We build and run drink kiosks in parks. Each needs a robot barista that customers can watch: a figure with a torso, a head and two working arms. It takes paper cups, has them filled and hands them over. It comes as one unit that two people lower into the counter. The booth is closed while it works, but drinks spill, and the air is damp and between 5 and 35 °C.

We have an assembly hall and a small workshop. Around us are foundries, moulders, machinists, printing bureaus, sheet and welding shops, laminators and finishers.

Stations are measured from the recess's centre.

| Need | Target or limit |
|---|---|
| Volume | 40 a year |
| Cup | 300 to 400 ml, rim 90 mm, foot 60 mm, always upright |
| Payload | 0.5 kg an arm |
| Cup dispensers | 580 mm to each side, 390 mm in front, cup held 200 mm above the counter |
| Filling points | 460 mm to each side, 490 mm behind, cup held 100 mm above the counter |
| Hand-over plate | on the centre line, 490 mm in front, level with the counter; either arm serves it |
| Filled cup to plate | 3.5 s at most, nothing spilt |
| Recess | 620 × 300 mm |
| Bearers at its short ends | 552 mm apart, tops 83 mm below the counter, three M8 each at 80 mm pitch |
| Height | 750 mm above the counter, 320 mm below |
| Mass | 45 kg |
| Supply and data | 48 V, 600 W; RS-485 |
| Safety | stop button and door switch cut the drives; no arm drops; one failed contact must not allow a restart |
| Life | 300 drinks a day for 5 years without greasing |
| Service | arms and electronics exchanged without lifting the robot out |
| Cost | €15,000 to build, €10,000 for tooling |

---

**1. What a cup run asks of an arm**

I put the two turning axes 340 mm apart, 22 mm in front of the recess's centre. From an axis, the hand-over plate is then 498 mm away, the dispenser 551 mm and the filling point 588 mm. The turn from filling point to plate is about 170°.

A cup only has to stay upright. Three driven axes and a holder that keeps itself level are enough.

**2. Palletizer arms, with every motor low**

- Two bought six-axis arms would take most or all of the €15,000, and half their axes would do nothing here.
- A motor in each joint loses on size. With brake and encoder it is 106 mm long, as much as the whole forearm is wide, and its wires would have to cross the joints below it.
- In a palletizer arm, the shoulder and elbow motors sit in the turret and rods do the rest. No wire goes above the turret.

The links are 254 and 286 mm, and the ring's centre lies 137 mm beyond the wrist. The controller keeps at least 48° of bend between the links, so they span √(254² + 286² + 2·254·286·cos 48°) = 494 mm. Reach is 494 + 137 = 631 mm.

**3. Two turrets and a torso in 620 mm**

A turret sweeps a radius of about 111 mm and the torso is about 56 mm to each side. Together that is 167 mm, just inside half the 340 mm pitch.

This rules out an in-line planetary gearbox. Motor, brake and gearbox would be over 200 mm long, and the turret is 194 mm wide at its foot. Instead the two motors lie side by side across the turret, facing opposite ways. Each drives a pair of belts and then a spur pair.

Both arms are built alike, not mirrored, and differ only in the place of one stop screw and the lengths of some cables. One set of arm pieces serves both.

**4. Torque, axis by axis**

I allow 1.2 kg for the upper arm, 0.9 for the forearm, 0.4 for wrist and ring and 0.5 for the cup. All six motors are the same 1.2 N·m closed-loop stepper with a 1 N·m power-off brake.

| Axis | Ratio | Needed | Rated | Brake at the joint |
|---|---|---|---|---|
| Base | 18:90 × 18:72 = 20 | inertia | 8 N·m | 20 N·m |
| Shoulder | 18:72 × 16:120 = 30 | 5.6 N·m | 20 N·m | 30 N·m |
| Elbow | 18:48 × 16:120 = 20 | 3.9 N·m | 10 N·m | 20 N·m |

- Shoulder, leaning 20° above horizontal: 1.8 kg × 9.81 × 0.254 × cos 20° = 4.2 N·m, plus 1.2 kg × 9.81 × 0.127 × cos 20° = 1.4 N·m for the upper arm itself.
- Elbow, forearm level: 0.9 × 9.81 × 0.286 + 0.9 × 9.81 × 0.15 = 3.9 N·m.
- Base: this ratio is for inertia, since the motor feels 1/400 of the arm's. Its driver's current is set down to 8 N·m, or 11 N·m at peak.

At the shoulder's peak of 32 N·m, the 120-tooth, module 1 wheel carries 32/0.06 = 533 N. On a 10 mm face that is about 150 MPa at the tooth root. Wheels and pinions are 42CrMo4. The pinions are to be induction hardened, which the parts list doesn't call for yet.

**5. Rods that move the forearm and level the cup**

The elbow crank is 50 mm. At the elbow's 21 N·m peak and 48° of bend, its rod carries 21/(0.05 × sin 147°) = 770 N. A 10 × 5 mm aluminium rod, 254 mm long, buckles at about 1,100 N. At 4 mm thick it would buckle at 560 N, so it is 5 mm. Carrying a cup takes only about 140 N. The full peak is more than the small F625 bearings at the rod's ends are rated for at rest, and the brake's 20 N·m, or 734 N, is hardly less. The rod's ends therefore need larger bearings before release; with those, hard stops are to be tested.

Two parallelograms with 40 mm cranks, joined by a triangle on the elbow shaft, keep the holder level.

The links are pairs of 3 mm aluminium plates. A 10 mm web between the upper arm's plates takes the twist.

**6. A ring that lets go without a gripper**

The cup's taper seats in an 80 mm bore. Once the cup stands on the plate, the ring sinks to where the cup is narrower than the ring's 68 mm gap, and draws off. A gripper would need a motor and wires at the wrist.

**7. A base that turns with its wires inside**

The steel spindle has a 36 mm bore and runs in two sealed 6010 bearings with centres 34 mm apart. The outstretched arm tips with about 10 N·m, so each bearing carries 10/0.034 = 294 N.

The turret's wires hang through the spindle in a 340 mm loop. They twist 96° each way, or 280° a metre. A slip ring would cost more and wear.

Inward travel ends at 27° in software and at 28° on a buffer. The plate needs 20°, and the torso would be met at about 31°.

**8. Frame, deck and tray**

A welded frame of 30 × 30 × 2 mm steel tube, 604 × 260 mm, rests on the bearers. With 39 kg spread over it, each long rail bends with about 14 N·m, or 7 MPa.

Each arm has its own 8 mm deck plate, so it lifts out alone. Silicone fills the joints in the deck. An aluminium tray hangs beneath, with drains in its floor, and the electrics stand clear of that floor. Two front hatches give access.

**9. Stopping**

A two-channel safety relay cuts all six brakes' supply and drops two contactors in series. Their mirror contacts bar a reset if one has welded. Capacitors let the motors hold while the brakes close.

**10. Skins for 40 robots a year**

There are twelve different white shells. €10,000 of tooling would leave about €830 for each mould, which rules out injection moulding. Vacuum forming needs tools too, and bosses glued in afterwards. I sinter the shells in PA12 with 3 mm walls and bosses grown in, then sand and paint them gloss white.

**Making the rest**

- Plates, levers, rods, cup ring: aluminium 6061, laser cut, with fitted holes machined afterwards.
- Hubs, housings, spacers: turned aluminium. Axles, spindle, pins: turned C45.
- Gears: turned and hobbed.
- Frame and torso post: tube, sawn, welded and powder coated. The threads for the torso shells are cut after welding.
- Tray: laser cut, four bends.
- Visor and eye lenses: printed resin.
- Bought: motors, drivers, belts, pulleys, bearings, relay, contactors, sensors, eye display.

**Putting it together**

1. Fit the electrics into the tray and screw it to the frame.
2. Add post, neck insert, head and torso shells.
3. Stack each arm on its left cheek, layer by layer, and close it with the right cheek.
4. Add floor, spindle, motors and belts; tension the belts by sliding the motors in their slots.
5. Thread the wires, set the turret in its housing, and fit locknut and base drive.
6. Zero the shoulder and elbow encoders with 4 mm pins. Run the arm bare, then close its shells.
7. Screw both arms to the frame, plug them in, seal the deck and close the hatches.

For service, an arm comes out after four screws, its cable clamp, its plugs and a cut through the sealant.

**Check against the brief**

- Volume: met; no piece needs a mould.
- Stations: met; with the cup at its height, the wrist is at most about 465 mm from the shoulder, of 494 mm available.
- Payload: met; shoulder 5.6 of 20 N·m, elbow 3.9 of 10 N·m.
- Cup upright: met by the linkage. Release with each make of cup: to be tested.
- Filled cup to plate: met on paper, about 2.8 s with gentle ramps (170° at 90°/s, 0.5 s of ramps, 0.4 s to lower). Spilling: to be tested.
- Recess and bearers: met; 604 mm long and about 280 mm deep over covers and sockets, tray 548 mm wide between the bearers, three M8 threads at 80 mm pitch in each short rail.
- Height: met; about 652 mm above the counter, 285 mm below.
- Mass: met on estimate; budget 35 kg, pieces adding up to nearer 39 kg.
- Supply and data: 48 V and RS-485 each have a socket; about 380 W at most by estimate, to be measured.
- Stop, brakes and restart: to be tested. No arm drops: missed. The brakes sit on the motors, so a single belt would let an arm drop when it broke. Shoulder and elbow therefore each have two 4.5 mm belts side by side on the same pulleys, cut from one sleeve so that they share the pull. Holding an arm pulls about 23 N (3.9 N·m / 20 / 8.6 mm), and the brake's full 1 N·m 116 N; an arm with one belt cut must be shown to stay up. But nothing reports the first break, and a second would drop the arm. Before release, each pair needs a sensor that stops the arm when one belt breaks. How it feels one missing belt, and how its wires pass the spindle's bush, which the harness already fills, must be worked out. The model doesn't have this sensor yet.
- Life: 300 × 365 × 5 = 547,500 drinks. Bearings are sealed and greased for life; the smallest, the F625 with 140 N on a rating of about 1.1 kN, are good for (1,100/140)³ = 485 million turns. The grease on the open spur gears, the belts and the twisting wires are to be tested.
- Damp and spills: to be tested. The lips in the forearm's nose only narrow its slot; they do not seal it.
- 5 to 35 °C: not shown. How warm the motors get under their shells, and the drivers in the tray, must be worked out for air of 35 °C and then measured; a cold start at 5 °C is to be tried.
- Service: met by layout; arms lift out upward, and the largest piece of the electronics, the 156 × 132 mm splash cover, passes a 230 × 140 mm hatch. But base belts are reached only with the arm out, and the sealant must be laid anew.
- Cost: not costed. Pieces, finishing and assembly must be priced against the €15,000 before release, and jigs against the €10,000 for tooling. Common motors, arms built alike, the passive wrist and shells without moulds serve it.

Two risks of collision stay open. While an arm faces 30° to 150° outward, its elbow can come toward the torso, so paths there are taught with the upper arm upright or forward. Teaching alone doesn't prevent a wrong move: the controller must also refuse to lean the upper arm back there. Both arms use one plate, so the controller must let only one in at a time.

design.py (build123d, millimetres) builds the pieces and their assembly, and ends with product, the parts list, where each made piece names the folder of its shop programs. Its other words: bodies: what moves as one, the first standing still; joins: how the copies of a body hold; joints: a tree, each at 0 in the pose drawn; loops: pins that close a linkage; couples: gears, screws, belts and cables; order: each copy with the way it comes from, and how far; show: about six seconds of the product at work; stands: false if it is held, hung or bolted down; mounted: what a wall, door or bench holds; part_of: the larger machine; yearly: how many are made in a year; spec: the ratings, loads, sizes and flows of such a product; drives: what moves each axis; tools: tool points with their payload; harnesses: wires and cables with their ends, holds and runs, cut to length; tolerances: datums, sizes and fits that matter, by piece. Part 1 of 4:

FILE: design.py
"""Dual-arm robot barista: two palletizer arms, a torso and a head on a frame that sinks into a kiosk's counter.

A link's pieces are drawn in the link's plane: x along it, y toward its back, z across the arm (+z is the arm's right).
Turret, torso and head shells have x upward from the deck and y rearward.
"""
import math
from collections import defaultdict
from functools import cache

from build123d import *


# ---------------------------------------------------------------- axes
DECK = 240  # top of the base plates above the tray's underside
ARM_PITCH = 340
SHOULDER = (0, 165)
UPPER_ARM = 254
FOREARM = 286
# As parked: yaw from straight ahead, then upper arm and forearm above the horizontal. Left and right are the customer's.
POSE = {"left": (-20.5, 76.5, -51), "right": (16.5, 73, -48.5)}
J1_OUT, J1_IN = 165, 27  # inward, the arm would meet the torso at 31
J1_RANGE, J2_RANGE, J3_RANGE = {"left": (-J1_OUT, J1_IN), "right": (-J1_IN, J1_OUT)}, (20, 115), (-75, 15)
ELBOW_BEND = (48, 148)  # the controller keeps the bend between the links within this
OVERRUN = 1  # degrees from a limit to its buffer, whose stroke ends before a shell is met
CRANK, CRANK_LEAD = 50, 195  # elbow crank, and its angle ahead of the forearm
LEVEL_CRANK, LEVEL_REAR, LEVEL_FRONT = 40, 155, 60  # cranks of the two levelling parallelograms

# ---------------------------------------------------------------- shells
# A rib: belly point x, y; back point x, y; half width; fullness (2 is an ellipse); how much wider it is at the back.
WALL, SEAM = 3, 0.25
BUILD_TURN = -45  # the long shells lie across the printer's room
TURRET_RIBS = ((21, -88, 21, 100, 97, 2.3, 0), (60, -89, 60, 103, 94, 2.5, 0), (105, -89, 105, 104, 88, 2.9, 0),
               (160, -88, 160, 105, 81, 3, -0.05), (214, -82, 214, 103, 73, 3.1, -0.05))
SADDLE_FRONT, SADDLE_REAR = 161, 185.5  # the rear one clears the upper arm on its squeezed buffer
UPPER_RIBS = ((-48, -65, -48, 83, 60, 3.1, -0.04), (-25, -77, -25, 93, 62, 3.1, -0.04), (0, -81, 0, 96, 63, 3.1, -0.04), (30, -75, 28, 92, 62, 3.1, -0.04),
              (55, -59, 50, 83, 61, 3, -0.04), (71, -38, 68, 78, 58, 2.8, -0.02), (81, -18, 84, 77, 55, 2.7, 0), (98, -10, 102, 76, 53, 2.7, 0),
              (125, -9, 125, 75, 50, 2.8, 0), (160, -12, 160, 75, 46, 2.8, 0), (200, -20, 200, 75, 42, 3, 0.03), (254, -38, 254, 74, 40, 3.3, 0.08))
UPPER_ENDS = (None, (71, 3.4))  # depth and fullness of a rounded end
APRON, APRON_HALF = ((92, 100), (90, 123), (84, 143)), 30  # radius and angle about the shoulder
FOREARM_RIBS = ((0, -33, 0, 86, 51, 3.1, 0), (65, -7, 65, 83, 49, 3.4, -0.05), (130, 0, 130, 75, 44, 3.6, -0.06), (195, -9, 195, 62, 43, 3.7, -0.06),
                (245, -29, 245, 53, 49, 3.9, -0.04), (280, -45, 277, 56, 53, 4.1, -0.03), (312, -54, 306, 60, 53, 4.3, -0.03))
FOREARM_ENDS = ((78, 3.1), (44, 5))
TORSO_RIBS = ((57, -88, 57, 30, 54, 2.9, 0.13), (110, -86, 110, -6, 51, 2.9, 0.07), (170, -89, 170, -35, 46, 2.9, 0), (235, -101, 235, -42, 47, 2.9, -0.04),
              (315, -103, 320, -38, 54, 2.9, -0.02), (378, -99, 412, 4, 64, 2.8, 0.07), (420, -93, 479, 63, 81, 2.8, 0.16), (460, -86, 548, 103, 93, 2.8, 0.22))
TORSO_ENDS = ((26, 2.8), (35, 3, 18))
# Raised tongues on the breast and above the foot: lower tip, where it has faded, half width, its widening, height.
TONGUES = ((229, 470, 36, 0.08, 5), (42, 190, 38, 0, 5))
HEAD_RIBS = ((577, -69, 593, 128, 71, 2.25, -0.08), (601, -71, 611, 130, 72, 2.25, -0.08), (623, -68, 628, 129, 71, 2.25, -0.08))
HEAD_ENDS = ((54, 2.0), (72, 2.25))
# Trim rings: black disc's radius, rim's radius, foot's radius; then the heights of underside, disc seat and rim.
SHOULDER_TRIM, ELBOW_TRIM, WRIST_TRIM = (54, 62, 72, 41, 64, 68), (31, 41, 45, 45, 52, 56), (17, 25, 31, 49.5, 53.5, 57)
TRIM_SHEET, BUTTON_R, NOTCH_R = 1.5, 23, 65.5
# Shell screws: x, y and the height of the seat in its dimple.
TURRET_SCREWS = ((103, -55, 76), (103, 67, 76))
UPPER_SCREWS = ((72, 61, 48), (101, 7, 44), (189, 0, 36), (203, 45, 39))
FOREARM_SCREWS = ((72, 61, 42), (68, 12, 43), (239, -3, 45))
FOREARM_DIMPLE = (243, 25, 46)
TORSO_SCREWS = ((56, -18, 50), (108, -62, 44))
BREAST_SCREWS = ((415, -46, 57),)
SHELL_HOLE, TORSO_HOLE = (3.6, 3.4), (5, 4.8)  # bore and radius of the seat; the torso's screws float 1 each way under their collars
BREAST_LAP, LAP_THICK, LAP_GLUE = 4.5, 2.2, 0.4  # a tongue behind the breast panel's edge
HEAD_SCREWS = ((645, -14, 58), (579, -12, 61))
BREAST_EDGE = ((227, -104), (232, -96), (250, -91), (300, -89), (350, -83), (388, -62), (403, -25))  # runs on round the side, so that each length fits the printer
COLLAR_CUT, COLLAR_SLOPE, COLLAR_SIZE = (474, -68), 22, (50, 80)  # lowest point, rise toward the back, half axes
NECK_Y, NECK_R, NECK_TOP = 25, 40, 552
CHIN_LINE = ((553, -80), (556, -30), (566, 5))
VISOR_AT, VISOR_SIZE = (603, -66), (36, 39)
EYE_PITCH, EYE_D, EYE_FACE = 60, 32, -41
EYE_BOARD, EYE_SCREWS = (40, 104, 1.6), [(VISOR_AT[0] + x, z) for x in (-15, 15) for z in (-7, 7)]
EYE_BACK, HEAD_WEB = EYE_FACE + 9, (-18, -12)
VISOR_POSTS, VISOR_POST = [(VISOR_AT[0] + 25, z) for z in (-12, 12)], 45
EAR_Y, EAR_FLOOR = 16, 62
NOSE_SLOT, NOSE_SLOT_SPAN = 13, (-68, 66)
SLOT_LIP, LIP_INSIDE, LIP_THICK = ((58, -66), (65, -45), (66, -22), (66, 0), (67, 22), (68, 44), (65, 64)), 48, 2  # radius and angle about the wrist
RING_AT, RING_BORE, RING_WALL, RING_GAP, RING_HIGH, TANG = (137, -63), 80, 6, 68, 10, 5
RING_SCREWS = (70, 82)

# ---------------------------------------------------------------- arm mechanism
# Lanes across the arm, from and to.
CHEEK, UPPER_PLATE, FORE_PLATE, BRACKET = (38, 46), (24, 27), (20, 23), (61, 66)
LEVEL_ROD, TRIANGLE, STEM, DRIVE_ROD, LEVER = (-12, -7), (-6, 0), (-4, 4), (8, 13), (14, 20)
ARM_BELT_MID = {"J2": 52.5, "J3": 54}  # the elbow's belts run over the head of one of its motor's screws
ARM_BELT_WIDE, ARM_BELT_SHIFTS = 4.5, (-2.35, 2.35)  # two side by side on the same pulleys, since the brake holds the arm through them
FLOOR, FLOOR_R = (15, 21), 82
MODULE, WHEEL_TEETH, PINION_TEETH, SHIFT, BACKLASH = 1, 120, 16, 0.3, 0.04
WHEEL_D, PINION_D = MODULE * (WHEEL_TEETH + 2 - 2 * SHIFT), MODULE * (PINION_TEETH + 2 + 2 * SHIFT)
GEAR_CENTRES, GEAR_RATIO = MODULE * (WHEEL_TEETH + PINION_TEETH) / 2, WHEEL_TEETH / PINION_TEETH
PINION_ANGLE = {"J2": 272, "J3": 248}
MOTOR_AT = {"J2": (32, 50.5), "J3": (-45, 50.5)}
MOTOR_SIZE, MOTOR_HOLES, MOTOR_PILOT, MOTOR_FLANGE = 57, 47.14, 38.1, 5  # NEMA 23 face
MOTOR_BODY, MOTOR_BRAKE, MOTOR_CAP = 56, (54, -88), (46, -106)  # length; then diameter and end of brake and encoder
MOTOR_SOCKETS, SOCKET_MOUTH = {"power": (33, 12, 12), "encoder": (32, -4, 14)}, -46  # x, y, width; they lie on the open side and face rearward
TAKE_UP, PLATE_TAKE_UP = 3, 2.5  # how far a motor, and the base's motor plate, slide each way to fit and tension a belt
TIE_HOLES = {"J2": (-37, 90.5), "J3": (24, 89.5)}  # in each cheek, for the wires of the other cheek's motor
TURRET_MID = -6  # the gap between the two motors
CHEEK_SCREWS, CHEEK_DOWELS = {"J2": (-1.5, 18, 46), "J3": (-11.5, -31, -59)}, {"J2": (-8.5, 32), "J3": (-4, -45)}
DOWEL, DOWEL_SUNK, DOWEL_HOLE, DOWEL_PRESS, DOWEL_SLIP, EDGE_STOCK = (4, 10), 5, 6.5, 3.98, 4.02, 0.5  # the dowels are pressed into the cheeks, and slip into the floor
BRACKET_POSTS = ((TURRET_MID, 37), (TURRET_MID, 51))
MAGNET, MAGNET_SEAT = (4, 3), 4.1
# The encoders of J2 and J3 are zeroed once, in this pose, with a pin through cheek and upper arm and another through upper arm and forearm.
ZERO_LEAN, ZERO_PITCH, ZERO_PIN, SHOULDER_ZERO, ELBOW_ZERO = 90, -30, 4, (41, 180), (31, 190)
SHOULDER_BOLTS, ELBOW_BOLTS, WRIST_BOLTS = (24.5, 6), (20.5, 3), (17.5, 3)  # radius, count
SHOULDER_WINDOWS, CRANK_WINDOWS = (42, 6, 30, 20), (38, 5, 36, 24)  # radius, count, first angle, diameter
UPPER_POSTS, FORE_POSTS, LEVER_SCREWS = ((122, 61),), ((88, 57), (130, 16), (207, 8)), ((38, 8), (52, 24))
WEB_SPAN, WEB_Y, WEB = (70, 188), 8, (-5, 5)  # between the upper arm's plates, under the rods: it carries the twist
WEB_SCREWS = [(78 + 34 * k, WEB_Y) for k in range(4)]
ELBOW_STOP, BUFFER_D, SLEEVE_D = (34, 130), 12, 16
CRANK_STOP, STOP_POST_D = (50, 315), 12  # radius and angle about the shoulder of the post that ends the travel of J3
GRIP, SHAFT_GRIP = 0.01, 0.005  # interference of a bearing's outer ring in its seat, and of an inner ring that no screw or nut clamps
SLIDE = 0.01  # play of a ring that is pushed home by hand
JOURNAL, PINION_HALF = 8 + SHAFT_GRIP, CHEEK[0] - 0.15  # with its bearings pressed to these shoulders, a pinion floats 0.3 between the cheeks
# Turned pieces: steps outside and inside, each as diameter, from, to.
SHOULDER_AXLE = ((14.99, -45.5, -28), (19, -28, -7), (14.99, -7, 45.5)), ()
SHOULDER_SPACER = ((19, 7, 28),), ((15.2, 7, 28),)
SHOULDER_HUB = ((37.96, 24, 27), (60, 27, 33), (39, 33, 37)), ((27, 24, 28), (32 - GRIP, 28, 37))
SHOULDER_WHEEL = ((37.96, 24, 27), (WHEEL_D, 27, 37)), ((27, 24, 28), (32 - GRIP, 28, 37))
CRANK_WHEEL = ((35, -9, -3), (WHEEL_D, -3, 7)), ((24, -9, -7), (28 - GRIP, -7, 7))
SHOULDER_PINION, ELBOW_PINION = [(((JOURNAL, -45, -PINION_HALF), (11.5, -PINION_HALF, z0), (PINION_D, z0, z1), (11.5, z1, PINION_HALF), (JOURNAL, PINION_HALF, 45),
                                   (8 - SLIDE, 45, 59)), ()) for z0, z1 in ((26, 37), (-8, 4))]
PINION_KEY, MOTOR_KEY, PINION_BLEND = 52, 13, 0.6
KEYS = {8: (3, 3, 12, 1.8), 12: (4, 4, 14, 2.5), 45: (6, 4, 16, 2.5)}  # DIN 6885 by the shaft: width, height, length, depth of the shaft's keyway; 8 takes the 3 mm key that such motors have
# A rod's pin is pressed through its plate up to the head; an end screw clamps the bearing against the pin's shoulder.
PIN_HOLE, PIN_GRIP, PIN_SEAT = 8, 0.03, (4.995, 4.8)
SHORT_PIN, LONG_PIN = [(((10, -1.5, 0), (PIN_HOLE + PIN_GRIP, 0, z), (PIN_SEAT[0], z, z + PIN_SEAT[1])), ()) for z in (8, 12)]
ANCHOR_POST = ((16, -38, -30), (10, -30, -13), (8, -13, -11), (PIN_SEAT[0], -11, PIN_SEAT[1] - 11)), ()
STOP_POST = ((20, -38, -30), (STOP_POST_D, -30, -4)), ()
ELBOW_SHAFT = ((11.99, -31.5, -20), (15.5, -20, -7.5), (11.99, -7.5, 31.5)), ()
ELBOW_SPACER = ((15.5, -1.5, 13),), ((12.2, -1.5, 13),)
ELBOW_HUB = ((32.96, 24, 27), (50, 27, 32), (34, 32, 34)), ((28 - GRIP, 24, 32), (24, 32, 34))
WRIST_AXLE = ((7.99, -22.5, -20), (12, -20, -7), (7.99, -7, 22.5)), ()
WRIST_SPACER = ((12, 7, 20),), ((8.2, 7, 20),)
WRIST_HUB = ((27.96, -7, 4), (43, 4, 9)), ((22 - GRIP, -7, 7), (18, 7, 9))
END_THREADS = {"shoulder": (6, 6), "elbow": (5, 5), "wrist": (4, 4), "anchor": (5, 3), "stop": (5, 0), "pin": (0, 3), "countershaft": (5, 5)}  # in the low and the high end
PITCH = {3: 0.5, 4: 0.7, 5: 0.8, 6: 1, 8: 1.25}
CLEAR = {3: 3.4, 4: 4.5, 5: 5.5, 6: 6.6}
RIVET_NUTS, CLINCH_HOLE = {4: (6, 9.5), 5: (7, 10.5), 8: (11, 14)}, 4.2  # hole, and length as set
LEAD_IN, MOUTH, SINK_D = 0.4, 0.3, 9.2

# ---------------------------------------------------------------- base
BASE_PLATE, BASE_Y, BASE_THICK = 210, (-102, 146), 8
HOUSING_SEAL, SEAL_GAP = (160, 2), 1.6  # the pale ring at the foot of the base disc
BASE_HOUSING = (((90, -43, -8), (95.95, -8, 0), (HOUSING_SEAL[0], 0, SEAL_GAP), (164, SEAL_GAP, 14)),
                ((80 - GRIP, -43, -27), (73, -27, -9), (80 - GRIP, -9, 7), (152, 7, 14)))
SPINDLE = ((44.98, -80, -60), (49.99, -60, 7), (57, 7, 8), (73, 8, 15), (43.96, 15, 19)), ((36, -80, 13), (38, 13, 19))
SPINDLE_SPACER = ((57, -27, -9),), ((50.2, -27, -9),)  # faced to fit, so that the locknut clamps the inner rings without play
BUSH, BUSH_D, BUSH_BORE, BUSH_SLIT = SPINDLE[1][-1][1:], 39, 9.5, 2  # shut, the bore is 8.9 round a bundle of 9.1
SPINDLE_THREAD, SPINDLE_BOLTS = (50, 1.5, -60, -42.5), (31.5, 6)  # KM10 locknut
TAB_WASHER, TAB_SLOT, TAB_FLOOR = 1.25, (6, -64, -39), 22.5  # MB10 tab washer; width and ends of its slot
HOUSING_BOLTS, BASE_STOP_R, STOP_LEAD = (67, 4, 45), 54, 11  # the buffer touches a stop screw so many degrees ahead of it
INNER_STOP = {"left": J1_IN + OVERRUN + STOP_LEAD - 90, "right": -J1_IN - OVERRUN - STOP_LEAD - 90}
IDLER_AT, BASE_MOTOR_AT = (55, 74), (-44.3, 90)  # suit belts of 430 and 375
MOTOR_PLATE, PILLARS = (-44, -38), ((-88, 62), (-88, 112), (92, 38), (92, 112))
IDLER_HUB = ((36, -59, -49), (54, -49, -44), (35.96, -44, -35)), ((28 - GRIP, -59, -51), (24, -51, -43), (28 - GRIP, -43, -35))
IDLER_SHAFT = ((11.99, -78.5, -60), (16, -60, -59), (11.99, -59, -15.5)), ()  # slides in; its end screws clamp inner rings and pulleys
IDLER_SPACER = ((16, -51, -43),), ((12.2, -51, -43),)  # faced to fit between the inner rings
IDLER_BOLTS, IDLER_TURN = (22.5, 3), 57
FIRST_BELT_MID, SECOND_BELT_MID = -24.5, -69.5
HOME_AT, HOME_SCREWS, PAD_SCREW, PAD_THICK = (96, 223), ((2, -7), (2, 7)), (-2, 25), 3
FRAME_X, FRAME_Y, RAIL, RAIL_WALL = 604, (-108, 152), 30, 2
RAIL_Y = (FRAME_Y[0] + RAIL / 2, FRAME_Y[1] - RAIL / 2)
FRAME_MID, FRAME_DEEP = sum(FRAME_Y) / 2, FRAME_Y[1] - FRAME_Y[0]
PLATE_SCREW_X, FOOT_SCREW_X, COUNTER_BOLTS = 90, 48, (-80, 0, 80)
BEAD = (3, 4)  # width and height of the sealant between and round the deck's plates
FOOT_WIDE, FOOT_THICK, GUSSET = ARM_PITCH - BASE_PLATE - 2 * BEAD[0], 5, 3
POST, POST_WALL = (25, 50), 3
POST_PATH = ((FOOT_THICK - BASE_THICK, -62), (400, -62), (473, NECK_Y), (585, NECK_Y))  # above the foot
NECK_SCREW, HEAD_FRAME_SCREW = 543, 574

# ---------------------------------------------------------------- tray and electrics
TRAY_SHEET, TRAY_BEND, TRAY_HIGH = 2, 2, DECK - 22  # a higher flange would meet the press brake's ram
TRAY_SCREWS, TRAY_SCREW_DROP = (-220, 0, 220), 6  # along the long rails, and below their middle
TRAY_WIDE = FRAME_X - 2 * RAIL  # it sinks between the counter's two bearers, on which the short rails come to rest
TRAY_VENTS, VENT_SIZE = [(14 * k, z) for k in range(-5, 6) for z in (50, 125)], (60, 5)  # in the ends, under the rails' overhang
TRAY_DRAINS, DRAIN_D, STANDOFF = [(x, y) for x in (-235, -100, 100, 235) for y in (-105, 0)], 8, 10
DRIVER, DRIVER_FIXING = (116, 69, 27), 54
DRIVER_X, DRIVER_Y, WALL_DRIVER = {"J2": 95, "J3": 212}, 114, (43, 145)  # two on the floor; that of J1 on the rear wall, from its arm's axis
DRIVER_SOCKETS = {"power": (-33, 26, 12), "encoder": (-8, 14, 7), "home": (9, 10, 7), "bus": (32, 22, 12)}
BOARD, BOARD_REAR, BOARD_AT = (130, 122, 1.6), 50, (0, -10, STANDOFF)
BOARD_HOLES = [(x, y) for x in (-60, 60) for y in (-45, 45)] + [(0, -45), (0, 45)]
SPLASH_COVER, COVER_POST = (156, 132, 1.5), 50
# The board's plugs: JST series, x, y, turn, nets. J5 to J7 go to the left arm's drivers, J8 to J10 to the right arm's, J2 and J11 to the stop circuit.
BOARD_PLUGS = {"J1": ("VH", -44, 42, 180, ("VIN", "GND")),
               "J2": ("XH", 20, 44, 0, ("+24V_STOP", "+24V_STOP", "GND", "GND", "GND", "+24V_L", "BRAKES_L", "+24V_R", "BRAKES_R", "+24V_BASE", "BRAKES_BASE")),
               "J3": ("XH", 42, 43, 180, ("HOST_A", "HOST_B", "GND")), "J4": ("XH", 17, -60, 0, ("+5V", "GND", "DIN", "LOAD", "CLK")),
               **{f"J{first + k}": ("VH", 56 * side, 25 - 25 * k, 90 * side, (f"+48V_{hand}", "GND", "BRAKES_" + ("BASE" if k == 1 else hand), "BUS_A", "BUS_B"))
                  for hand, side, first in (("L", -1, 5), ("R", 1, 8)) for k in range(3)},
               "J11": ("VH", 0, 13, -90, ("+48V", None, "CUT"))}
INLETS = {"Power socket": (-34, 56, 20), "Stop socket": (0, 56, 16), "Data socket": (32, 56, 16)}  # x, height, hole
DIN_RAIL, DIN_Z, DIN_SCREWS = (120, 35, 7.5), 148, [(-45, 0), (45, 0)]  # EN 60715 top-hat rail on the rear wall
CONTACTOR, CONTACTOR_X, SAFETY_RELAY, RELAY_X = (45, 58, 57), (-34.5, 11), (22.5, 99, 114), 45.5
CLAMP_AT, CLAMP_BORE, CLAMP_REACH, CLAMP_WIDE = (154, 4), 9, 11, 12  # the fixed end of each turret's harness
CABLE_TIES = {"J6": (-82, 50, 90), "J7": (-118, -2, 150), "J9": (98, 50, 60), "J10": (118, -2, 30)}  # on the floor, by the board's plug
WALL_TIE, FRONT_TIE = (175, 62), 100  # on the rear wall; between the hatches, for the eye cable
HATCH, HATCH_X, HATCH_Z, HATCH_LAP = (230, 140), 133, 100, 14
HATCH_SCREWS = [(u * (HATCH[0] + HATCH_LAP) / 2, v * HATCH[1] / 2) for u in (-1, 1) for v in (-1, 1)]


# ================================================================ features that many pieces share
def polar(radius, angle, centre=(0, 0)):
    return centre[0] + radius * math.cos(math.radians(angle)), centre[1] + radius * math.sin(math.radians(angle))


def bolt_circle(radius, count, first=0, centre=(0, 0)):
    return [polar(radius, first + 360 * k / count, centre) for k in range(count)]


def motor_screws(centre=(0, 0)):
    return bolt_circle(MOTOR_HOLES / math.sqrt(2), 4, 45, centre)


def rounds(points, diameter, z0, z1, mode=Mode.ADD):
    """Cylinders along z in the part that is being built."""
    with Locations(*[(p[0], p[1], (z0 + z1) / 2) for p in points]):
        Cylinder(diameter / 2, abs(z1 - z0), mode=mode)


def holes(points, diameter, z0=-200, z1=200):
    rounds(points, diameter, z0, z1, Mode.SUBTRACT)


def block(x, y, z, mode=Mode.ADD):
    """A box between two values on each axis."""
    with Locations((sum(x) / 2, sum(y) / 2, sum(z) / 2)):
        Box(abs(x[1] - x[0]), abs(y[1] - y[0]), abs(z[1] - z[0]), mode=mode)


def cross_hole(at, along, diameter, depth):
    add(Solid.make_cylinder(diameter / 2, depth, Plane(at, z_dir=along)), mode=Mode.SUBTRACT)


def blind_thread(at, along, size, depth):
    cross_hole(at, along, size, depth)
    cross_hole(at, along, size - PITCH[size], depth + 3 * PITCH[size])


def mouths(points, diameter, z, way):
    """Lead-in chamfers on bores that go in from z along `way`."""
    add([Solid.make_cone(diameter / 2 + MOUTH, diameter / 2 - MOUTH, 2 * MOUTH, Plane((p[0], p[1], z), z_dir=(0, 0, way))) for p in points], mode=Mode.SUBTRACT)


def slots(points, reach, angle=0):
    """The two ends of a slot about each point."""
    return [(polar(-reach, angle, at), polar(reach, angle, at)) for at in points]


def outline(points, radius=0, mode=Mode.ADD):
    """A polygon with rounded corners in the sketch that is being built."""
    face = Face(Wire.make_polygon(points))
    face = face if face.normal_at().Z > 0 else Face(Wire.make_polygon(points[::-1]))
    add(face.fillet_2d(radius, face.vertices()) if radius else face, mode=mode)


ORIGIN = [(0, 0)]


# ================================================================ sculpted skins
def end_ribs(rib, depth, full, lean=0):
    """Ribs that round off an end beyond this rib, tip first; full: 2 a dome, 5 a barrel with round edges; lean: toward the back."""
    x0, y0, x1, y1, half, n, skew = rib
    heading, ribs = math.degrees(math.atan2(x0 - x1, y1 - y0)) + lean, []
    for f in (0.12, 0.22, 0.35, 0.5, 0.65, 0.8, 0.92):
        s = math.sqrt(1 - f * f)
        x, y = polar(depth * s, heading, ((x0 + x1) / 2, (y0 + y1) / 2))
        dx, dy = f * (x1 - x0) / 2, f * (y1 - y0) / 2
        ribs.append((x - dx, y - dy, x + dx, y + dy, half * (1 - s ** full) ** (1 / full), n, skew * f))
    return ribs


def faired(ribs, spacing):
    """Ribs at even steps on fair curves through the given ones."""
    steps = [math.dist(a[:5], b[:5]) for a, b in zip(ribs, ribs[1:])]
    rates = [[(v - u) / h for u, v in zip(a, b)] for a, b, h in zip(ribs, ribs[1:], steps)]
    slopes = [rates[0], *([(p * k + q * h) / (h + k) for p, q in zip(a, b)] for a, b, h, k in zip(rates, rates[1:], steps, steps[1:])), rates[-1]]
    count, out = max(round(sum(steps) / spacing), 2 * len(ribs) - 4), []
    for i in range(count):
        s, k = i * sum(steps) / (count - 1), 0
        while k < len(steps) - 1 and s > steps[k]:
            s, k = s - steps[k], k + 1
        t, h = s / steps[k], steps[k]
        out.append([(1 + 2 * t) * (1 - t) ** 2 * a + t * (1 - t) ** 2 * h * p + t * t * (3 - 2 * t) * b + t * t * (t - 1) * h * q
                    for a, b, p, q in zip(ribs[k], ribs[k + 1], slopes[k], slopes[k + 1])])
    return out


def ease(t):
    t = min(max(t, 0), 1)
    return t * t * (3 - 2 * t)


def tongue_height(point, tip, faded, half, widening, height):
    above = point.X - tip - half
    inside = half + widening * max(above, 0) - math.hypot(min(above, 0), point.Z)
    return height * ease(0.5 + inside / 11) * ease((faded - point.X) / (faded - tip - half))


def rib_points(rib, count, tongues):
    """Half a rib, from its belly point over the side to its back point."""
    x0, y0, x1, y1, half, n, skew = rib
    points = []
    for k in range(count + 1):
        c, s = -math.cos(k * math.pi / count), abs(math.sin(k * math.pi / count))
        size = (abs(c) ** n + s ** n) ** (1 / n)
        c, s = c / size, s / size
        point = Vector((x0 + x1 + c * (x1 - x0)) / 2, (y0 + y1 + c * (y1 - y0)) / 2, s * half * (1 + skew * c))
        points.append(point - Vector(0, ease(-3 * c) * sum(tongue_height(point, *tongue) for tongue in tongues), 0))
    return points


@cache
def skin(ribs, ends=(None, None), wall=0, below=0, tongues=()):
    """The +z half of a body lofted through its ribs; with a wall, the room inside it. It reaches `below` past the seam."""
    (start, end), (spacing, last) = ends, (4.5, 36) if tongues else (16, 16)
    ribs = [*(end_ribs(ribs[0], -start[0], start[1]) if start else ()), *ribs, *(end_ribs(ribs[-1], *end)[::-1] if end else ())]
    net, wires = [rib_points(rib, last, tongues) for rib in faired(ribs, spacing)], []
    for i, row in enumerate(net):
        before, after = net[max(i - 1, 0)], net[min(i + 1, len(net) - 1)]
        ahead, points = (row[-1] - row[0]).cross(Vector(0, 0, 1)).normalized(), []
        for k, point in enumerate(row):
            across = row[k + 1] - row[k - 1] if 0 < k < last else Vector(0, 0, last / 2 - k)
            inward = across.cross(after[k] - before[k]).normalized()
            if i in (0, len(net) - 1):
                inward += ahead * ((-1 if i else 1) * (1 if ends[i > 0] else -0.3) - inward.dot(ahead))
            points.append(point + inward * wall - Vector(0, 0, below * (k in (0, last))))
        ways = [Vector(0, 0, (points[1] - points[0]).length), Vector(0, 0, -(points[-1] - points[-2]).length)]
        wires.append(Wire([Edge.make_spline(points, ways, parameters=list(range(last + 1)), scale=False), Edge.make_line(points[-1], points[0])]))
    return Solid.make_loft(wires)


def room(ribs, ends, screws, foot):
    """The hollow of a shell, less the bosses that stand on the frame at `foot`."""
    with BuildPart() as part:
        add(skin(ribs, ends, WALL, 0.4))
        for (x, y, seat), z in zip(screws, foot):
            with Locations((x, y, z)):
                Cone(4.5, 10, seat + 12 - z, align=(Align.CENTER, Align.CENTER, Align.MIN), mode=Mode.SUBTRACT)
    return part.part


def dimples(screws, drilled=True, sizes=SHELL_HOLE):
    """Flared recesses for the screw heads."""
    bore, seat = sizes
    with BuildPart(mode=Mode.PRIVATE) as dimple:
        with BuildSketch(Plane.XZ):
            with BuildLine():
                Polyline((7.5, 7), (8, 16), (0, 16), (0, 0), (seat, 0))
                ThreePointArc((seat, 0), (seat + 0.37 * (7.5 - seat), 3.8), (7.5, 7))
            make_face()
        revolve(axis=Axis.Z)
    with Locations(*screws):
        add(dimple.part, mode=Mode.SUBTRACT)
    if drilled:
        holes(screws, bore, 0)


def trim_ring(disc, rim, foot, under, seat, top):
    """The round bead about a joint's black disc, flaring into the shell."""
    with BuildPart() as part:
        with BuildSketch(Plane.XZ):
            with BuildLine():
                Polyline((foot, under + 1.5), (foot, under), (0, under), (0, seat), (disc + 0.3, seat), (disc + 0.3, top - 2))
                ThreePointArc((disc + 0.3, top - 2), ((disc + rim) / 2, top), (rim, top - 2.5))
                SagittaArc((rim, top - 2.5), (foot, under + 1.5), -0.4)
            make_face()
        revolve(axis=Axis.Z)
    return part.part


def cut_seam():
    split(bisect_by=Plane.XY.offset(SEAM), keep=Keep.TOP)


def other_half(shell):
    with BuildPart() as part:
        add(shell)
        mirror(about=Plane.XY, mode=Mode.REPLACE)
    return part.part


def laid_across(shell):
    with BuildPart() as part:
        add(shell.transform_shape(Plane.XY.rotated((0, 0, BUILD_TURN)).reverse_transform))
    return part.part


@cache
def make_turret_shell_right():
    shoulder = [(SHOULDER[1], 0)]
    with BuildPart() as hollow:
        add(room(TURRET_RIBS, (None, None), TURRET_SCREWS, [BRACKET[1]] * 2))
        rounds(shoulder, 2 * (NOTCH_R + 4), 66, 100, Mode.SUBTRACT)  # the notch's rim turns in toward the ring
    with BuildPart() as part:
        add(skin(TURRET_RIBS))
        add(hollow.part, mode=Mode.SUBTRACT)
        with BuildSketch():  # low in front, hooded behind
            outline([(185, -120), (185, 66), (206, 84), (206, 120), (230, 120), (230, -120)], 8)
        extrude(amount=110, both=True, mode=Mode.SUBTRACT)
        for low, reach in ((SADDLE_FRONT, 120), (SADDLE_REAR, -120)):  # saddles for the upper arm
            with BuildSketch(Plane.XZ):
                with Locations((low + 34, 0)):
                    Ellipse(34, 69)
            extrude(amount=reach, mode=Mode.SUBTRACT)
        with BuildSketch(Plane.XZ.shift_origin((SHOULDER[1], 0, 0))):
            outline([(0, 30), (NOTCH_R, 30), (NOTCH_R, 76), (NOTCH_R + 4, 100), (0, 100)])
        revolve(axis=Axis((SHOULDER[1], 0, 0), (0, 0, 1)), mode=Mode.SUBTRACT)
        dimples(TURRET_SCREWS)
        cut_seam()
    return part.part


def make_turret_shell_left():
    return other_half(make_turret_shell_right())


@cache
def make_upper_arm_shell_right():
    disc, rim, _, under, seat, top = SHOULDER_TRIM
    with BuildPart() as ring:
        add(trim_ring(*SHOULDER_TRIM))
        with Locations((0, 0, under)):
            Cone(rim + 6, rim - 3, seat - WALL - under, align=(Align.CENTER, Align.CENTER, Align.MIN), mode=Mode.SUBTRACT)
        rounds(ORIGIN, 2 * BUTTON_R, seat, top + 1)
        fillet(ring.edges().sort_by(Axis.Z)[-1], 2.5)
    with BuildPart() as apron:  # comes out of the turret and covers the gears when the arm leans forward
        (root, angle), inside = APRON[0], [polar(radius - WALL, angle) for radius, angle in APRON]
        with BuildSketch():
            outline([polar(radius, angle + turn) for radius, turn in ((root - 4, -1), (root + 8, -1), (root + 8, 3), (root - 4, 3))])
        extrude(amount=APRON_HALF)
        add(skin(UPPER_RIBS, UPPER_ENDS, 1, 0.2), mode=Mode.INTERSECT)
        with BuildSketch():
            with BuildLine():
                ThreePointArc(*(polar(*at) for at in APRON))
                ThreePointArc(*inside)
                for k in (0, 2):
                    Line(polar(*APRON[k]), inside[k])
            make_face()
        extrude(amount=APRON_HALF, dir=(0, 0, 1))
    with BuildPart() as part:
        add(skin(UPPER_RIBS, UPPER_ENDS))
        add(room(UPPER_RIBS, UPPER_ENDS, UPPER_SCREWS, [UPPER_PLATE[1]] * 4), mode=Mode.SUBTRACT)
        with Locations((0, 0, under - 5)):
            Cone(rim + 10, rim - 4, 31, align=(Align.CENTER, Align.CENTER, Align.MIN), mode=Mode.SUBTRACT)
        add(ring.part)
        # The ball is open underneath, where cheeks and pulleys come in.
        for front, z0, z1, keep in ((-118, -1, 23, 0), (-95, 23, 35, 0), (-72, 35, seat - WALL, 0), (-72, seat - WALL, 80, rim + 0.5)):
            with BuildSketch(Plane.XY.offset(z0)):
                outline([(0, 0), polar(150, 105), (-150, 100), (-150, -150), polar(170, front)])
                if keep:
                    Circle(keep, mode=Mode.SUBTRACT)
            extrude(amount=z1 - z0, mode=Mode.SUBTRACT)
        add(apron.part)
        elbow = (UPPER_ARM, 0)
        for reach, ears in ((UPPER_PLATE[1] + 1, 0), (70, 55)):  # mouth for the forearm, with ears under its rings; the crook stays open
            with BuildSketch():
                outline([elbow, polar(110, 8, elbow), (UPPER_ARM + 110, -80), (209, -80), (209, 0)])
                if ears:
                    outline([(180, 10), (180, -60), (UPPER_ARM, -60), (UPPER_ARM, 10)], mode=Mode.SUBTRACT)
                    with Locations(elbow):
                        Circle(ears, mode=Mode.SUBTRACT)
            extrude(amount=reach, both=True, mode=Mode.SUBTRACT)
        holes([elbow], 54)
        dimples(UPPER_SCREWS)
        cut_seam()
    return laid_across(part.part)


def make_upper_arm_shell_left():
    return other_half(make_upper_arm_shell_right())


@cache
def make_forearm_shell_right():
    wrist = (FOREARM, 0)
    with BuildPart() as part:
        add(skin(FOREARM_RIBS, FOREARM_ENDS))
        add(room(FOREARM_RIBS, FOREARM_ENDS, (*FOREARM_SCREWS, FOREARM_DIMPLE), [FORE_PLATE[1]] * 3 + [41]), mode=Mode.SUBTRACT)
        with BuildSketch():  # mouth for the upper arm
            outline([(0, 0), polar(130, 154), (-120, -90), (64, -90), (64, -3), (46, 12)])
        extrude(amount=70, both=True, mode=Mode.SUBTRACT)
        for centre, trim in (((0, 0), ELBOW_TRIM), (wrist, WRIST_TRIM)):
            holes([centre], 2 * trim[0] + 6, 0)
            with Locations(centre):
                add(trim_ring(*trim))
        with BuildSketch():  # slot for the stem
            outline([wrist, polar(100, NOSE_SLOT_SPAN[0], wrist), (FOREARM + 140, 0), polar(100, NOSE_SLOT_SPAN[1], wrist)])
        extrude(amount=NOSE_SLOT / 2, both=True, mode=Mode.SUBTRACT)
        dimples(FOREARM_SCREWS)
        dimples([FOREARM_DIMPLE], drilled=False)
        cut_seam()
    return laid_across(part.part)


def make_forearm_shell_left():
    return other_half(make_forearm_shell_right())


def trim_disc(radius, bore=0):
    with BuildPart() as part:
        with BuildSketch():
            Circle(radius)
            if bore:
                Circle(bore, mode=Mode.SUBTRACT)
        extrude(amount=TRIM_SHEET)
    return part.part


def make_shoulder_trim():
    return trim_disc(SHOULDER_TRIM[0], BUTTON_R + 0.3)


def make_elbow_trim():
    return trim_disc(ELBOW_TRIM[0])


def make_wrist_trim():
    return trim_disc(WRIST_TRIM[0])


def collar_scoop(grow=0):
    """The trough that runs through the collar, rising toward the back."""
    up, back = Vector(*polar(1, -COLLAR_SLOPE)), Vector(*polar(1, 90 - COLLAR_SLOPE))
    with BuildPart() as part:
        with BuildSketch(Plane(Vector(*COLLAR_CUT) + up * COLLAR_SIZE[0] - back * 40, x_dir=up, z_dir=back)):
            Ellipse(COLLAR_SIZE[0] + grow, COLLAR_SIZE[1] + grow)
            Rectangle(90, 2 * (COLLAR_SIZE[1] + grow), align=(Align.MIN, Align.CENTER))
        extrude(amount=280)
    return part.part


@cache
def torso_half():
    screws = (*TORSO_SCREWS, *BREAST_SCREWS)
    with BuildPart() as part:
        add(skin(TORSO_RIBS, TORSO_ENDS, tongues=TONGUES))
        add(room(TORSO_RIBS, TORSO_ENDS, screws, (POST[1] / 2 + GUSSET, POST[1] / 2, POST[1] / 2)), mode=Mode.SUBTRACT)
        block((0, 46), (POST_PATH[0][1] - POST[0] / 2 - 1.5, -6), (-5, POST[1] / 2 + GUSSET + 1.5), Mode.SUBTRACT)  # the post comes in
        add(collar_scoop(), mode=Mode.SUBTRACT)
        dimples(screws, sizes=TORSO_HOLE)
        cut_seam()
    return part.part


def breast_side(past=0):
    """All that lies on the breast panel's side of the crease beside the tongue, from `past` beyond that crease."""
    crease = Edge.make_spline([Vector(*at) for at in BREAST_EDGE])
    points = [tuple(crease @ (k / 12) + Vector(0, 0, -past).cross(crease % (k / 12)))[:2] for k in range(1, 13)] if past else BREAST_EDGE
    with BuildPart() as part:
        with BuildSketch():
            with BuildLine():
                Spline(*points)
                (low, _), (high, _) = points[0], points[-1]
                Polyline(points[-1], (high, 150), (620, 150), (620, -130), (low, -130), points[0])
            make_face()
        extrude(amount=120, both=True)
    return part.part


def torso_part(mode):
    with BuildPart() as part:
        add(torso_half())
        with Locations((0, 0) if mode == Mode.SUBTRACT else polar(0.1, -50)):  # the glue line
            add(breast_side(), mode=mode)
    return part.part


def torso_band(past, walls):
    """A strip along the crease, between two distances from it and two depths under the skin."""
    with BuildPart() as part:
        add(breast_side(past[0]))
        add(breast_side(past[1]), mode=Mode.SUBTRACT)
        block((0, BREAST_EDGE[2][0] - walls[0]), (-140, 0), (-130, 130), Mode.SUBTRACT)
        split(bisect_by=Plane.XY.offset(TONGUES[0][2] + walls[0]), keep=Keep.TOP)  # it ends square, where the wall turns to front and back
        for wall, mode in zip(walls, (Mode.INTERSECT, Mode.SUBTRACT)):
            add(skin(TORSO_RIBS, TORSO_ENDS, wall, 0.4), mode=mode)
    return part.part


@cache
def make_torso_shell_right():
    with BuildPart() as part:
        add(torso_part(Mode.SUBTRACT))
        add(torso_band((-6, -0.6), (WALL - 1, WALL + 1)))
        add(torso_band((-4, BREAST_LAP), (WALL + LAP_GLUE, WALL + LAP_THICK)))
    return part.part


def make_torso_shell_left():
    return other_half(make_torso_shell_right())


@cache
def make_breast_panel_right():
    return torso_part(Mode.INTERSECT)


def make_breast_panel_left():
    return other_half(make_breast_panel_right())


def neck_socket(x0, x1):
    """Room for the top of the post."""
    block((x0, x1), (NECK_Y - POST[0] / 2 - 0.3, NECK_Y + POST[0] / 2), (-POST[1] / 2 - 0.3, POST[1] / 2 + 0.3), Mode.SUBTRACT)


def make_neck_insert():
    with BuildPart() as dish:
        add(skin(TORSO_RIBS, TORSO_ENDS, WALL + 0.5, 0.4))
        add(collar_scoop(3), mode=Mode.INTERSECT)
        add(collar_scoop(0.5), mode=Mode.SUBTRACT)
        split(bisect_by=Plane.XY, keep=Keep.TOP)
        mirror(about=Plane.XY)
    with BuildPart() as part:
        with BuildSketch(Plane.YZ.offset(NECK_TOP)):
            with Locations((NECK_Y, 0)):
                Circle(NECK_R)
            with Locations(*[(NECK_Y + side * NECK_R, 0) for side in (-1, 1)]):
                Rectangle(2, 1, mode=Mode.SUBTRACT)  # the seam down the throat and the nape
        extrude(amount=-80)
        add(collar_scoop(2), mode=Mode.INTERSECT)
        add(dish.part)
        neck_socket(400, NECK_TOP)
        cross_hole((NECK_SCREW, NECK_Y, 0), (0, 1, 0), CLEAR[3], NECK_R)
        cross_hole((NECK_SCREW, NECK_Y + POST[0] / 2 + 4, 0), (0, 1, 0), 9, NECK_R - 15)
    return part.part


def visor_outline(grow=0):
    with BuildPart() as part:
        with BuildSketch():
            with Locations(VISOR_AT):
                Ellipse(VISOR_SIZE[0] + grow, VISOR_SIZE[1] + grow)
                Rectangle(2 * (VISOR_SIZE[0] + grow), 60, align=(Align.CENTER, Align.MAX))
        extrude(amount=90, both=True)
    return part.part


def ear_scoop(grow=0):
    with BuildPart() as part:
        for z, flare in ((EAR_FLOOR - grow, grow), (EAR_FLOOR + 16, grow + 11)):
            with BuildSketch(Plane.XY.offset(z)):
                with Locations((590, EAR_Y + 66)):
                    RectangleRounded(112 + 2 * flare, 120 + 2 * flare, 24 + flare, rotation=6)
        loft()
    return part.part


@cache
def make_head_shell_right():
    with BuildPart() as hollow:
        add(room(HEAD_RIBS, HEAD_ENDS, HEAD_SCREWS, [seat - 6 for _, _, seat in HEAD_SCREWS]))
        add(ear_scoop(WALL), mode=Mode.SUBTRACT)
    with BuildPart() as rim:  # stands round the face opening
        add(skin(HEAD_RIBS, HEAD_ENDS, -1, 0.1))
        add(visor_outline(3.5), mode=Mode.INTERSECT)
    with BuildPart() as crease:  # across the chin
        with BuildSketch():
            outline([*CHIN_LINE, *((x - 1, y) for x, y in CHIN_LINE[::-1])])
        extrude(amount=90, both=True)
        add(skin(HEAD_RIBS, HEAD_ENDS, 0.6, 0.2), mode=Mode.SUBTRACT)
    with BuildPart() as part:
        add(skin(HEAD_RIBS, HEAD_ENDS))
        add(rim.part)
        add(crease.part, mode=Mode.SUBTRACT)
        add(ear_scoop(), mode=Mode.SUBTRACT)
        add(hollow.part, mode=Mode.SUBTRACT)
        add(visor_outline(), mode=Mode.SUBTRACT)
        cross_hole((500, NECK_Y, 0), (1, 0, 0), 2 * NECK_R + 2, 60)
        cross_hole((HEAD_FRAME_SCREW, NECK_Y + NECK_R, 0), (0, 1, 0), 9, 80)  # for the screw that holds the head
        dimples(HEAD_SCREWS)
        cut_seam()
    return part.part


def make_head_shell_left():
    return other_half(make_head_shell_right())


def eye_window(diameter):
    return Solid.make_cylinder(diameter / 2, 70, Plane((VISOR_AT[0], -30, EYE_PITCH / 2), z_dir=(0, -1, 0)))


def make_visor():
    with BuildPart() as flange:  # lies behind the edge of the face opening
        add(skin(HEAD_RIBS, HEAD_ENDS, WALL + 0.15, 0.2))
        add(visor_outline(4), mode=Mode.INTERSECT)
    with BuildPart() as bead:
        add(skin(HEAD_RIBS, HEAD_ENDS, -0.5))
        add(visor_outline(-0.2), mode=Mode.INTERSECT)
        add(visor_outline(-3), mode=Mode.SUBTRACT)
    with BuildPart() as part:
        add(skin(HEAD_RIBS, HEAD_ENDS, 1, 0.1))
        add(visor_outline(-1.5), mode=Mode.INTERSECT)
        add(bead.part)
        add(flange.part)
        add(skin(HEAD_RIBS, HEAD_ENDS, WALL + 2, 0.4), mode=Mode.SUBTRACT)
        add(eye_window(EYE_D + 0.2), mode=Mode.SUBTRACT)
        split(bisect_by=Plane.XY, keep=Keep.TOP)
        for x, z in VISOR_POSTS[1::2]:  # posts to the head frame
            add(Solid.make_cylinder(3.5, VISOR_POST, Plane((x, HEAD_WEB[0], z), z_dir=(0, -1, 0))))
            cross_hole((x, HEAD_WEB[0], z), (0, -1, 0), 2.5, 10)
        mirror(about=Plane.XY)
    return part.part


@cache
def make_eye_lens_right():
    with BuildPart() as part:
        add(skin(HEAD_RIBS, HEAD_ENDS, 1, 0.1))
        add(eye_window(EYE_D), mode=Mode.INTERSECT)
        add(skin(HEAD_RIBS, HEAD_ENDS, WALL + 2, 0.4), mode=Mode.SUBTRACT)
    return part.part


def make_eye_lens_left():
    return other_half(make_eye_lens_right())


# ================================================================ turned pieces
def stepped(steps, inside=False):
    """Radius and z along a row of steps, with a lead-in chamfer on each outer corner."""
    points, sign = [], -1 if inside else 1
    for k, (diameter, z0, z1) in enumerate(steps):
        for z, way, other in ((z0, 1, k - 1), (z1, -1, k + 1)):
            proud = not 0 <= other < len(steps) or sign * (diameter - steps[other][0]) > 1.5
            corner = [(diameter / 2 - sign * LEAD_IN, z), (diameter / 2, z + way * LEAD_IN)][::way]
            points += corner if proud and z1 - z0 > 1.5 else [(diameter / 2, z)]
    return points


def turned(outside, inside, end_threads=(0, 0)):
    z0, z1 = outside[0][1], outside[-1][2]
    with BuildPart() as part:
        with BuildSketch(Plane.XZ):
            outline(stepped(outside) + (stepped(inside, True)[::-1] or [(0, z1), (0, z0)]))
        revolve(axis=Axis.Z)
        for z, way, size in zip((z0, z1), (1, -1), end_threads):
            if size:
                blind_thread((0, 0, z), (0, 0, way), size, end_depth(size, z1 - z0))
    return part.part


def end_depth(size, length):
    return 2 * size + 2 if length > 40 else 2 * size + 0.5


def gear_outline(teeth, shift):
    """Involute teeth of 20 degrees, the first on +x."""
    pitch_r, pressure = MODULE * teeth / 2, math.radians(20)
    base_r, root_r, tip_r = pitch_r * math.cos(pressure), pitch_r + MODULE * (shift - 1.25), pitch_r + MODULE * (shift + 1.05)
    involute = lambda angle: math.tan(angle) - angle
    thick = MODULE * (math.pi / 2 + 2 * shift * math.tan(pressure)) - BACKLASH
    half = lambda r: math.degrees(thick / (2 * pitch_r) + involute(pressure) - involute(math.acos(min(base_r / r, 1))))
    low_r, edges = max(base_r, root_r), []
    for k in range(teeth):
        at = 360 * k / teeth
        for side in (-1, 1):
            edges.append(Edge.make_three_point_arc(*(polar(r, at + side * half(r)) for r in (low_r, (low_r + tip_r) / 2, tip_r))))
            if low_r > root_r:
                edges.append(Edge.make_line(polar(root_r, at + side * half(low_r)), polar(low_r, at + side * half(low_r))))
        edges.append(Edge.make_line(polar(tip_r, at - half(tip_r)), polar(tip_r, at + half(tip_r))))
        edges.append(Edge.make_line(polar(root_r, at + half(low_r)), polar(root_r, at + 360 / teeth - half(low_r))))
    return Wire(edges)


def cut_teeth(steps, teeth, shift):
    diameter, z0, z1 = max(steps)
    gaps = Face(Wire.make_circle(diameter / 2 + 2), [gear_outline(teeth, shift)])
    extrude(Pos(0, 0, z0) * gaps, z1 - z0, dir=(0, 0, 1), mode=Mode.SUBTRACT)


def keyway(shaft, middle):
    """Width and ends of a shaft's keyway, and how far its floor lies from the axis."""
    wide, _, long, deep = KEYS[shaft]
    return wide, middle - long / 2, middle + long / 2, shaft / 2 - deep


def cut_keyway(wide, z0, z1, floor):
    seat = Plane((floor, 0, (z0 + z1) / 2), x_dir=(0, 0, 1), z_dir=(1, 0, 0))
    with BuildSketch(seat, mode=Mode.PRIVATE) as slot:
        SlotOverall(z1 - z0, wide)
    extrude(slot.sketch, 5, dir=(1, 0, 0), mode=Mode.SUBTRACT)


SPINDLE_KEYWAYS = [keyway(45, SECOND_BELT_MID), (*TAB_SLOT, TAB_FLOOR)]
IDLER_KEYWAYS = [keyway(12, z) for z in (SECOND_BELT_MID, FIRST_BELT_MID)]


def windows(radius, count, first, diameter):
    holes(bolt_circle(radius, count, first), diameter)


def make_base_housing():
    with BuildPart() as part:
        add(turned(*BASE_HOUSING))
        holes(housing_screws(), CLEAR[5])
    return part.part

def housing_screws(hands=("left", "right")):
    """The heads on the inner circle are the stops of J1, which the buffer under the turret floor meets: one behind, and one on the torso's side."""
    return [*bolt_circle(*HOUSING_BOLTS), (0, BASE_STOP_R), *(polar(BASE_STOP_R, INNER_STOP[hand]) for hand in hands)]


def make_spindle():
    with BuildPart() as part:
        add(turned(*SPINDLE))
        holes(bolt_circle(*SPINDLE_BOLTS), 4, 7.5, 20)
        for sizes in SPINDLE_KEYWAYS:
            cut_keyway(*sizes)
    return part.part


def make_spindle_spacer():
    return turned(*SPINDLE_SPACER)


def make_countershaft_hub():
    with BuildPart() as part:
        add(turned(*IDLER_HUB))
        holes(bolt_circle(*IDLER_BOLTS), CLEAR[4])
    return part.part


def make_countershaft():
    with BuildPart() as part:
        add(turned(*IDLER_SHAFT, END_THREADS["countershaft"]))
        for sizes in IDLER_KEYWAYS:
            cut_keyway(*sizes)
    return part.part


def make_countershaft_spacer():
    return turned(*IDLER_SPACER)


def make_short_rod_pin():
    return turned(*SHORT_PIN, END_THREADS["pin"])


def make_long_rod_pin():
    return turned(*LONG_PIN, END_THREADS["pin"])


def make_shoulder_axle():
    return turned(*SHOULDER_AXLE, END_THREADS["shoulder"])


def make_shoulder_spacer():
    return turned(*SHOULDER_SPACER)


def make_shoulder_hub():
    with BuildPart() as part:
        add(turned(*SHOULDER_HUB))
        holes(bolt_circle(*SHOULDER_BOLTS), 4)
    return part.part


def make_shoulder_gear():
    with BuildPart() as part:
        add(turned(*SHOULDER_WHEEL))
        holes(bolt_circle(*SHOULDER_BOLTS), 4)
        windows(*SHOULDER_WINDOWS)
        cut_teeth(SHOULDER_WHEEL[0], WHEEL_TEETH, -SHIFT)
    return part.part


def crank_buffers():
    """Their places on the crank gear: one meets the stop post at each end of J3's travel."""
    radius, post = CRANK_STOP
    lead = 2 * math.degrees(math.asin((BUFFER_D + STOP_POST_D) / (4 * radius)))
    return [polar(radius, post - CRANK_LEAD - limit - side * (OVERRUN + lead)) for limit, side in zip(J3_RANGE, (-1, 1))]


def make_crank_gear():
    with BuildPart() as part:
        add(turned(*CRANK_WHEEL))
        holes([(CRANK, 0)], PIN_HOLE)
        mouths([(CRANK, 0)], PIN_HOLE, max(CRANK_WHEEL[0])[1], 1)
        holes(crank_buffers(), 5)
        windows(*CRANK_WINDOWS)
        cut_teeth(CRANK_WHEEL[0], WHEEL_TEETH, -SHIFT)
    return part.part


def pinion_shaft(steps):
    with BuildPart() as part:
        add(turned(*steps))
        _, (neck, *_), (_, *faces), *_ = steps[0]
        fillet([edge for edge in part.edges().filter_by(GeomType.CIRCLE) if math.isclose(2 * edge.radius, neck) and round(edge.arc_center.Z, 3) in faces], PINION_BLEND)
        cut_teeth(steps[0], PINION_TEETH, SHIFT)
        cut_keyway(*keyway(8, PINION_KEY))
    return part.part


def make_shoulder_pinion():
    return pinion_shaft(SHOULDER_PINION)


def make_elbow_pinion():
    return pinion_shaft(ELBOW_PINION)


def make_anchor_post():
    return turned(*ANCHOR_POST, END_THREADS["anchor"])


def make_stop_post():
    return turned(*STOP_POST, END_THREADS["stop"])


def make_elbow_shaft():
    return turned(*ELBOW_SHAFT, END_THREADS["elbow"])


def make_elbow_spacer():
    return turned(*ELBOW_SPACER)


def make_elbow_hub():
    with BuildPart() as part:
        add(turned(*ELBOW_HUB))
        holes(bolt_circle(*ELBOW_BOLTS), CLEAR[3])
    return part.part


def make_wrist_axle():
    return turned(*WRIST_AXLE, END_THREADS["wrist"])


def make_wrist_spacer():
    return turned(*WRIST_SPACER)


def make_wrist_hub():
    with BuildPart() as part:
        add(turned(*WRIST_HUB))
        holes(bolt_circle(*WRIST_BOLTS), CLEAR[3])
    return part.part


# ================================================================ plates
# Each has a blank, as the laser cuts it, and a list of machined holes: ("drill", "tap", "ream", "bore" or "slot", diameter, places).
FITS = ("ream", "bore")


def plate(blank, lane, features=(), faces=(0, 1)):
    """Reamed and bored holes have a lead-in on these faces."""
    with BuildPart() as part:
        extrude(Pos(0, 0, lane[0]) * blank, lane[1] - lane[0], dir=(0, 0, 1))
        for kind, diameter, points in features:
            if kind == "slot":
                with BuildSketch(Plane.XY.offset(lane[0])):
                    for a, b in points:
                        SlotCenterPoint(((a[0] + b[0]) / 2, (a[1] + b[1]) / 2), b, diameter)
                extrude(amount=lane[1] - lane[0], mode=Mode.SUBTRACT)
            else:
                holes(points, diameter)
            for face in faces if kind in FITS else ():
                mouths(points, diameter, lane[face], 1 - 2 * face)
    return part.part


def discs(points, radius, mode=Mode.ADD):
    with Locations(*[p[:2] for p in points]):
        Circle(radius, mode=mode)


def stop_notch(centre, radius, first, last, diameter):
    """The way of a buffer round a joint; the notch's ends meet it."""
    outline([centre, *(polar(radius + diameter, first + (last - first) * k / 6, centre) for k in range(7))], mode=Mode.SUBTRACT)
    discs([polar(radius, angle, centre) for angle in (first, last)], diameter / 2 + 0.6, Mode.SUBTRACT)
    discs([centre], radius - diameter / 2 - 1.5)


def pinion_at(joint):
    return polar(GEAR_CENTRES, PINION_ANGLE[joint], SHOULDER)


def motor_opening(centre):
    with Locations(centre):
        SlotCenterToCenter(2 * TAKE_UP, MOTOR_PILOT + 0.9, mode=Mode.SUBTRACT)


def by_home_sensor(x, y):
    return polar(y, HOME_AT[1] + 90, polar(HOME_AT[0] + x, HOME_AT[1]))


ANCHOR, STOP_AT = polar(LEVEL_CRANK, LEVEL_REAR, SHOULDER), polar(*CRANK_STOP, SHOULDER)
ELBOW, WRIST = (UPPER_ARM, 0), (FOREARM, 0)
HOME_LEAD = (-2, 0)
PLATE_SCREWS = [(x, y) for x in (-PLATE_SCREW_X, PLATE_SCREW_X) for y in RAIL_Y]
FOOT_SCREWS = [(x, y) for x in (-FOOT_SCREW_X, FOOT_SCREW_X) for y in RAIL_Y]
BASE_PLATE_HOLES = [("bore", 96, ORIGIN), ("tap", 5, housing_screws()), ("drill", CLEAR[5], [*PILLARS, *PLATE_SCREWS, by_home_sensor(*HOME_LEAD)]),
                    ("tap", 3, [by_home_sensor(*at) for at in (*HOME_SCREWS, PAD_SCREW)])]
MOTOR_PLATE_HOLES = [("bore", 36, [IDLER_AT]), ("tap", 4, bolt_circle(*IDLER_BOLTS, IDLER_TURN, IDLER_AT)), ("slot", CLEAR[4], slots(motor_screws(BASE_MOTOR_AT), TAKE_UP)),
                     ("slot", CLEAR[5], slots(PILLARS, PLATE_TAKE_UP, math.degrees(math.atan2(*IDLER_AT[::-1]))))]
FLOOR_SCREWS, FLOOR_DOWELS = [[(u, side * sum(CHEEK) / 2) for joint, side in (("J2", -1), ("J3", 1)) for u in row[joint]] for row in (CHEEK_SCREWS, CHEEK_DOWELS)]
FLOOR_HOLES = [("bore", 44, ORIGIN), ("drill", CLEAR[4], [*bolt_circle(*SPINDLE_BOLTS), *FLOOR_SCREWS]), ("tap", 5, [(BASE_STOP_R, 0)])]
FLOOR_MAGNET = (*polar(FLOOR_R, HOME_AT[1] + 90), sum(FLOOR) / 2), (*polar(-1, HOME_AT[1] + 90), 0)  # in the rim, and the way in
UPPER_PLATE_HOLES = [("bore", 38, ORIGIN), ("bore", 33, [ELBOW]), ("drill", CLEAR[4], [*bolt_circle(*SHOULDER_BOLTS), *UPPER_POSTS, *WEB_SCREWS]),
                     ("tap", 3, [*bolt_circle(*ELBOW_BOLTS, 0, ELBOW), *UPPER_SCREWS]), ("drill", CLEAR[5], [polar(*ELBOW_STOP, ELBOW)]),
                     ("ream", ZERO_PIN, [polar(*SHOULDER_ZERO), polar(*ELBOW_ZERO, ELBOW)])]
FORE_PLATE_HOLES = [("ream", 12, ORIGIN), ("ream", 8, [WRIST]), ("drill", CLEAR[4], [*FORE_POSTS, *LEVER_SCREWS]), ("tap", 3, FOREARM_SCREWS),
                    ("ream", ZERO_PIN, [polar(ELBOW_ZERO[0], ELBOW_ZERO[1] + ZERO_LEAN - ZERO_PITCH)])]
LEVER_HOLES = [("ream", 12, ORIGIN), ("tap", 4, LEVER_SCREWS), ("ream", PIN_HOLE, [polar(CRANK, CRANK_LEAD)])]
TRIANGLE_HOLES = [("bore", 24 - GRIP, ORIGIN), ("ream", PIN_HOLE, [polar(LEVEL_CRANK, LEVEL_REAR), polar(LEVEL_CRANK, LEVEL_FRONT)])]
STEM_HOLES = [("bore", 28, ORIGIN), ("tap", 3, bolt_circle(*WRIST_BOLTS)), ("ream", PIN_HOLE, [polar(LEVEL_CRANK, LEVEL_FRONT)])]
STEM_FOOT, STEM_SOLE, EDGE_THREAD = RING_AT[1] - TANG, 9, 7.5
PINION_SEAT, PINION_LIP = (22 + SLIDE, 7), 18


def cheek_holes(joint):
    fittings = [("drill", CLEAR[5], [ANCHOR, STOP_AT]), ("ream", ZERO_PIN, [polar(SHOULDER_ZERO[0], SHOULDER_ZERO[1] + ZERO_LEAN, SHOULDER)])] if joint == "J3" else []
    return [("ream", 15, [SHOULDER]), ("drill", PINION_LIP, [pinion_at("J2"), pinion_at("J3")]), ("tap", 4, BRACKET_POSTS), ("drill", CLEAR[4], [TIE_HOLES[joint]]),
            ("slot", CLEAR[4], slots(motor_screws(MOTOR_AT[joint]), TAKE_UP)), *fittings]


def rod_holes(length):
    return [("bore", 16 - GRIP, [(0, 0), (length, 0)])]
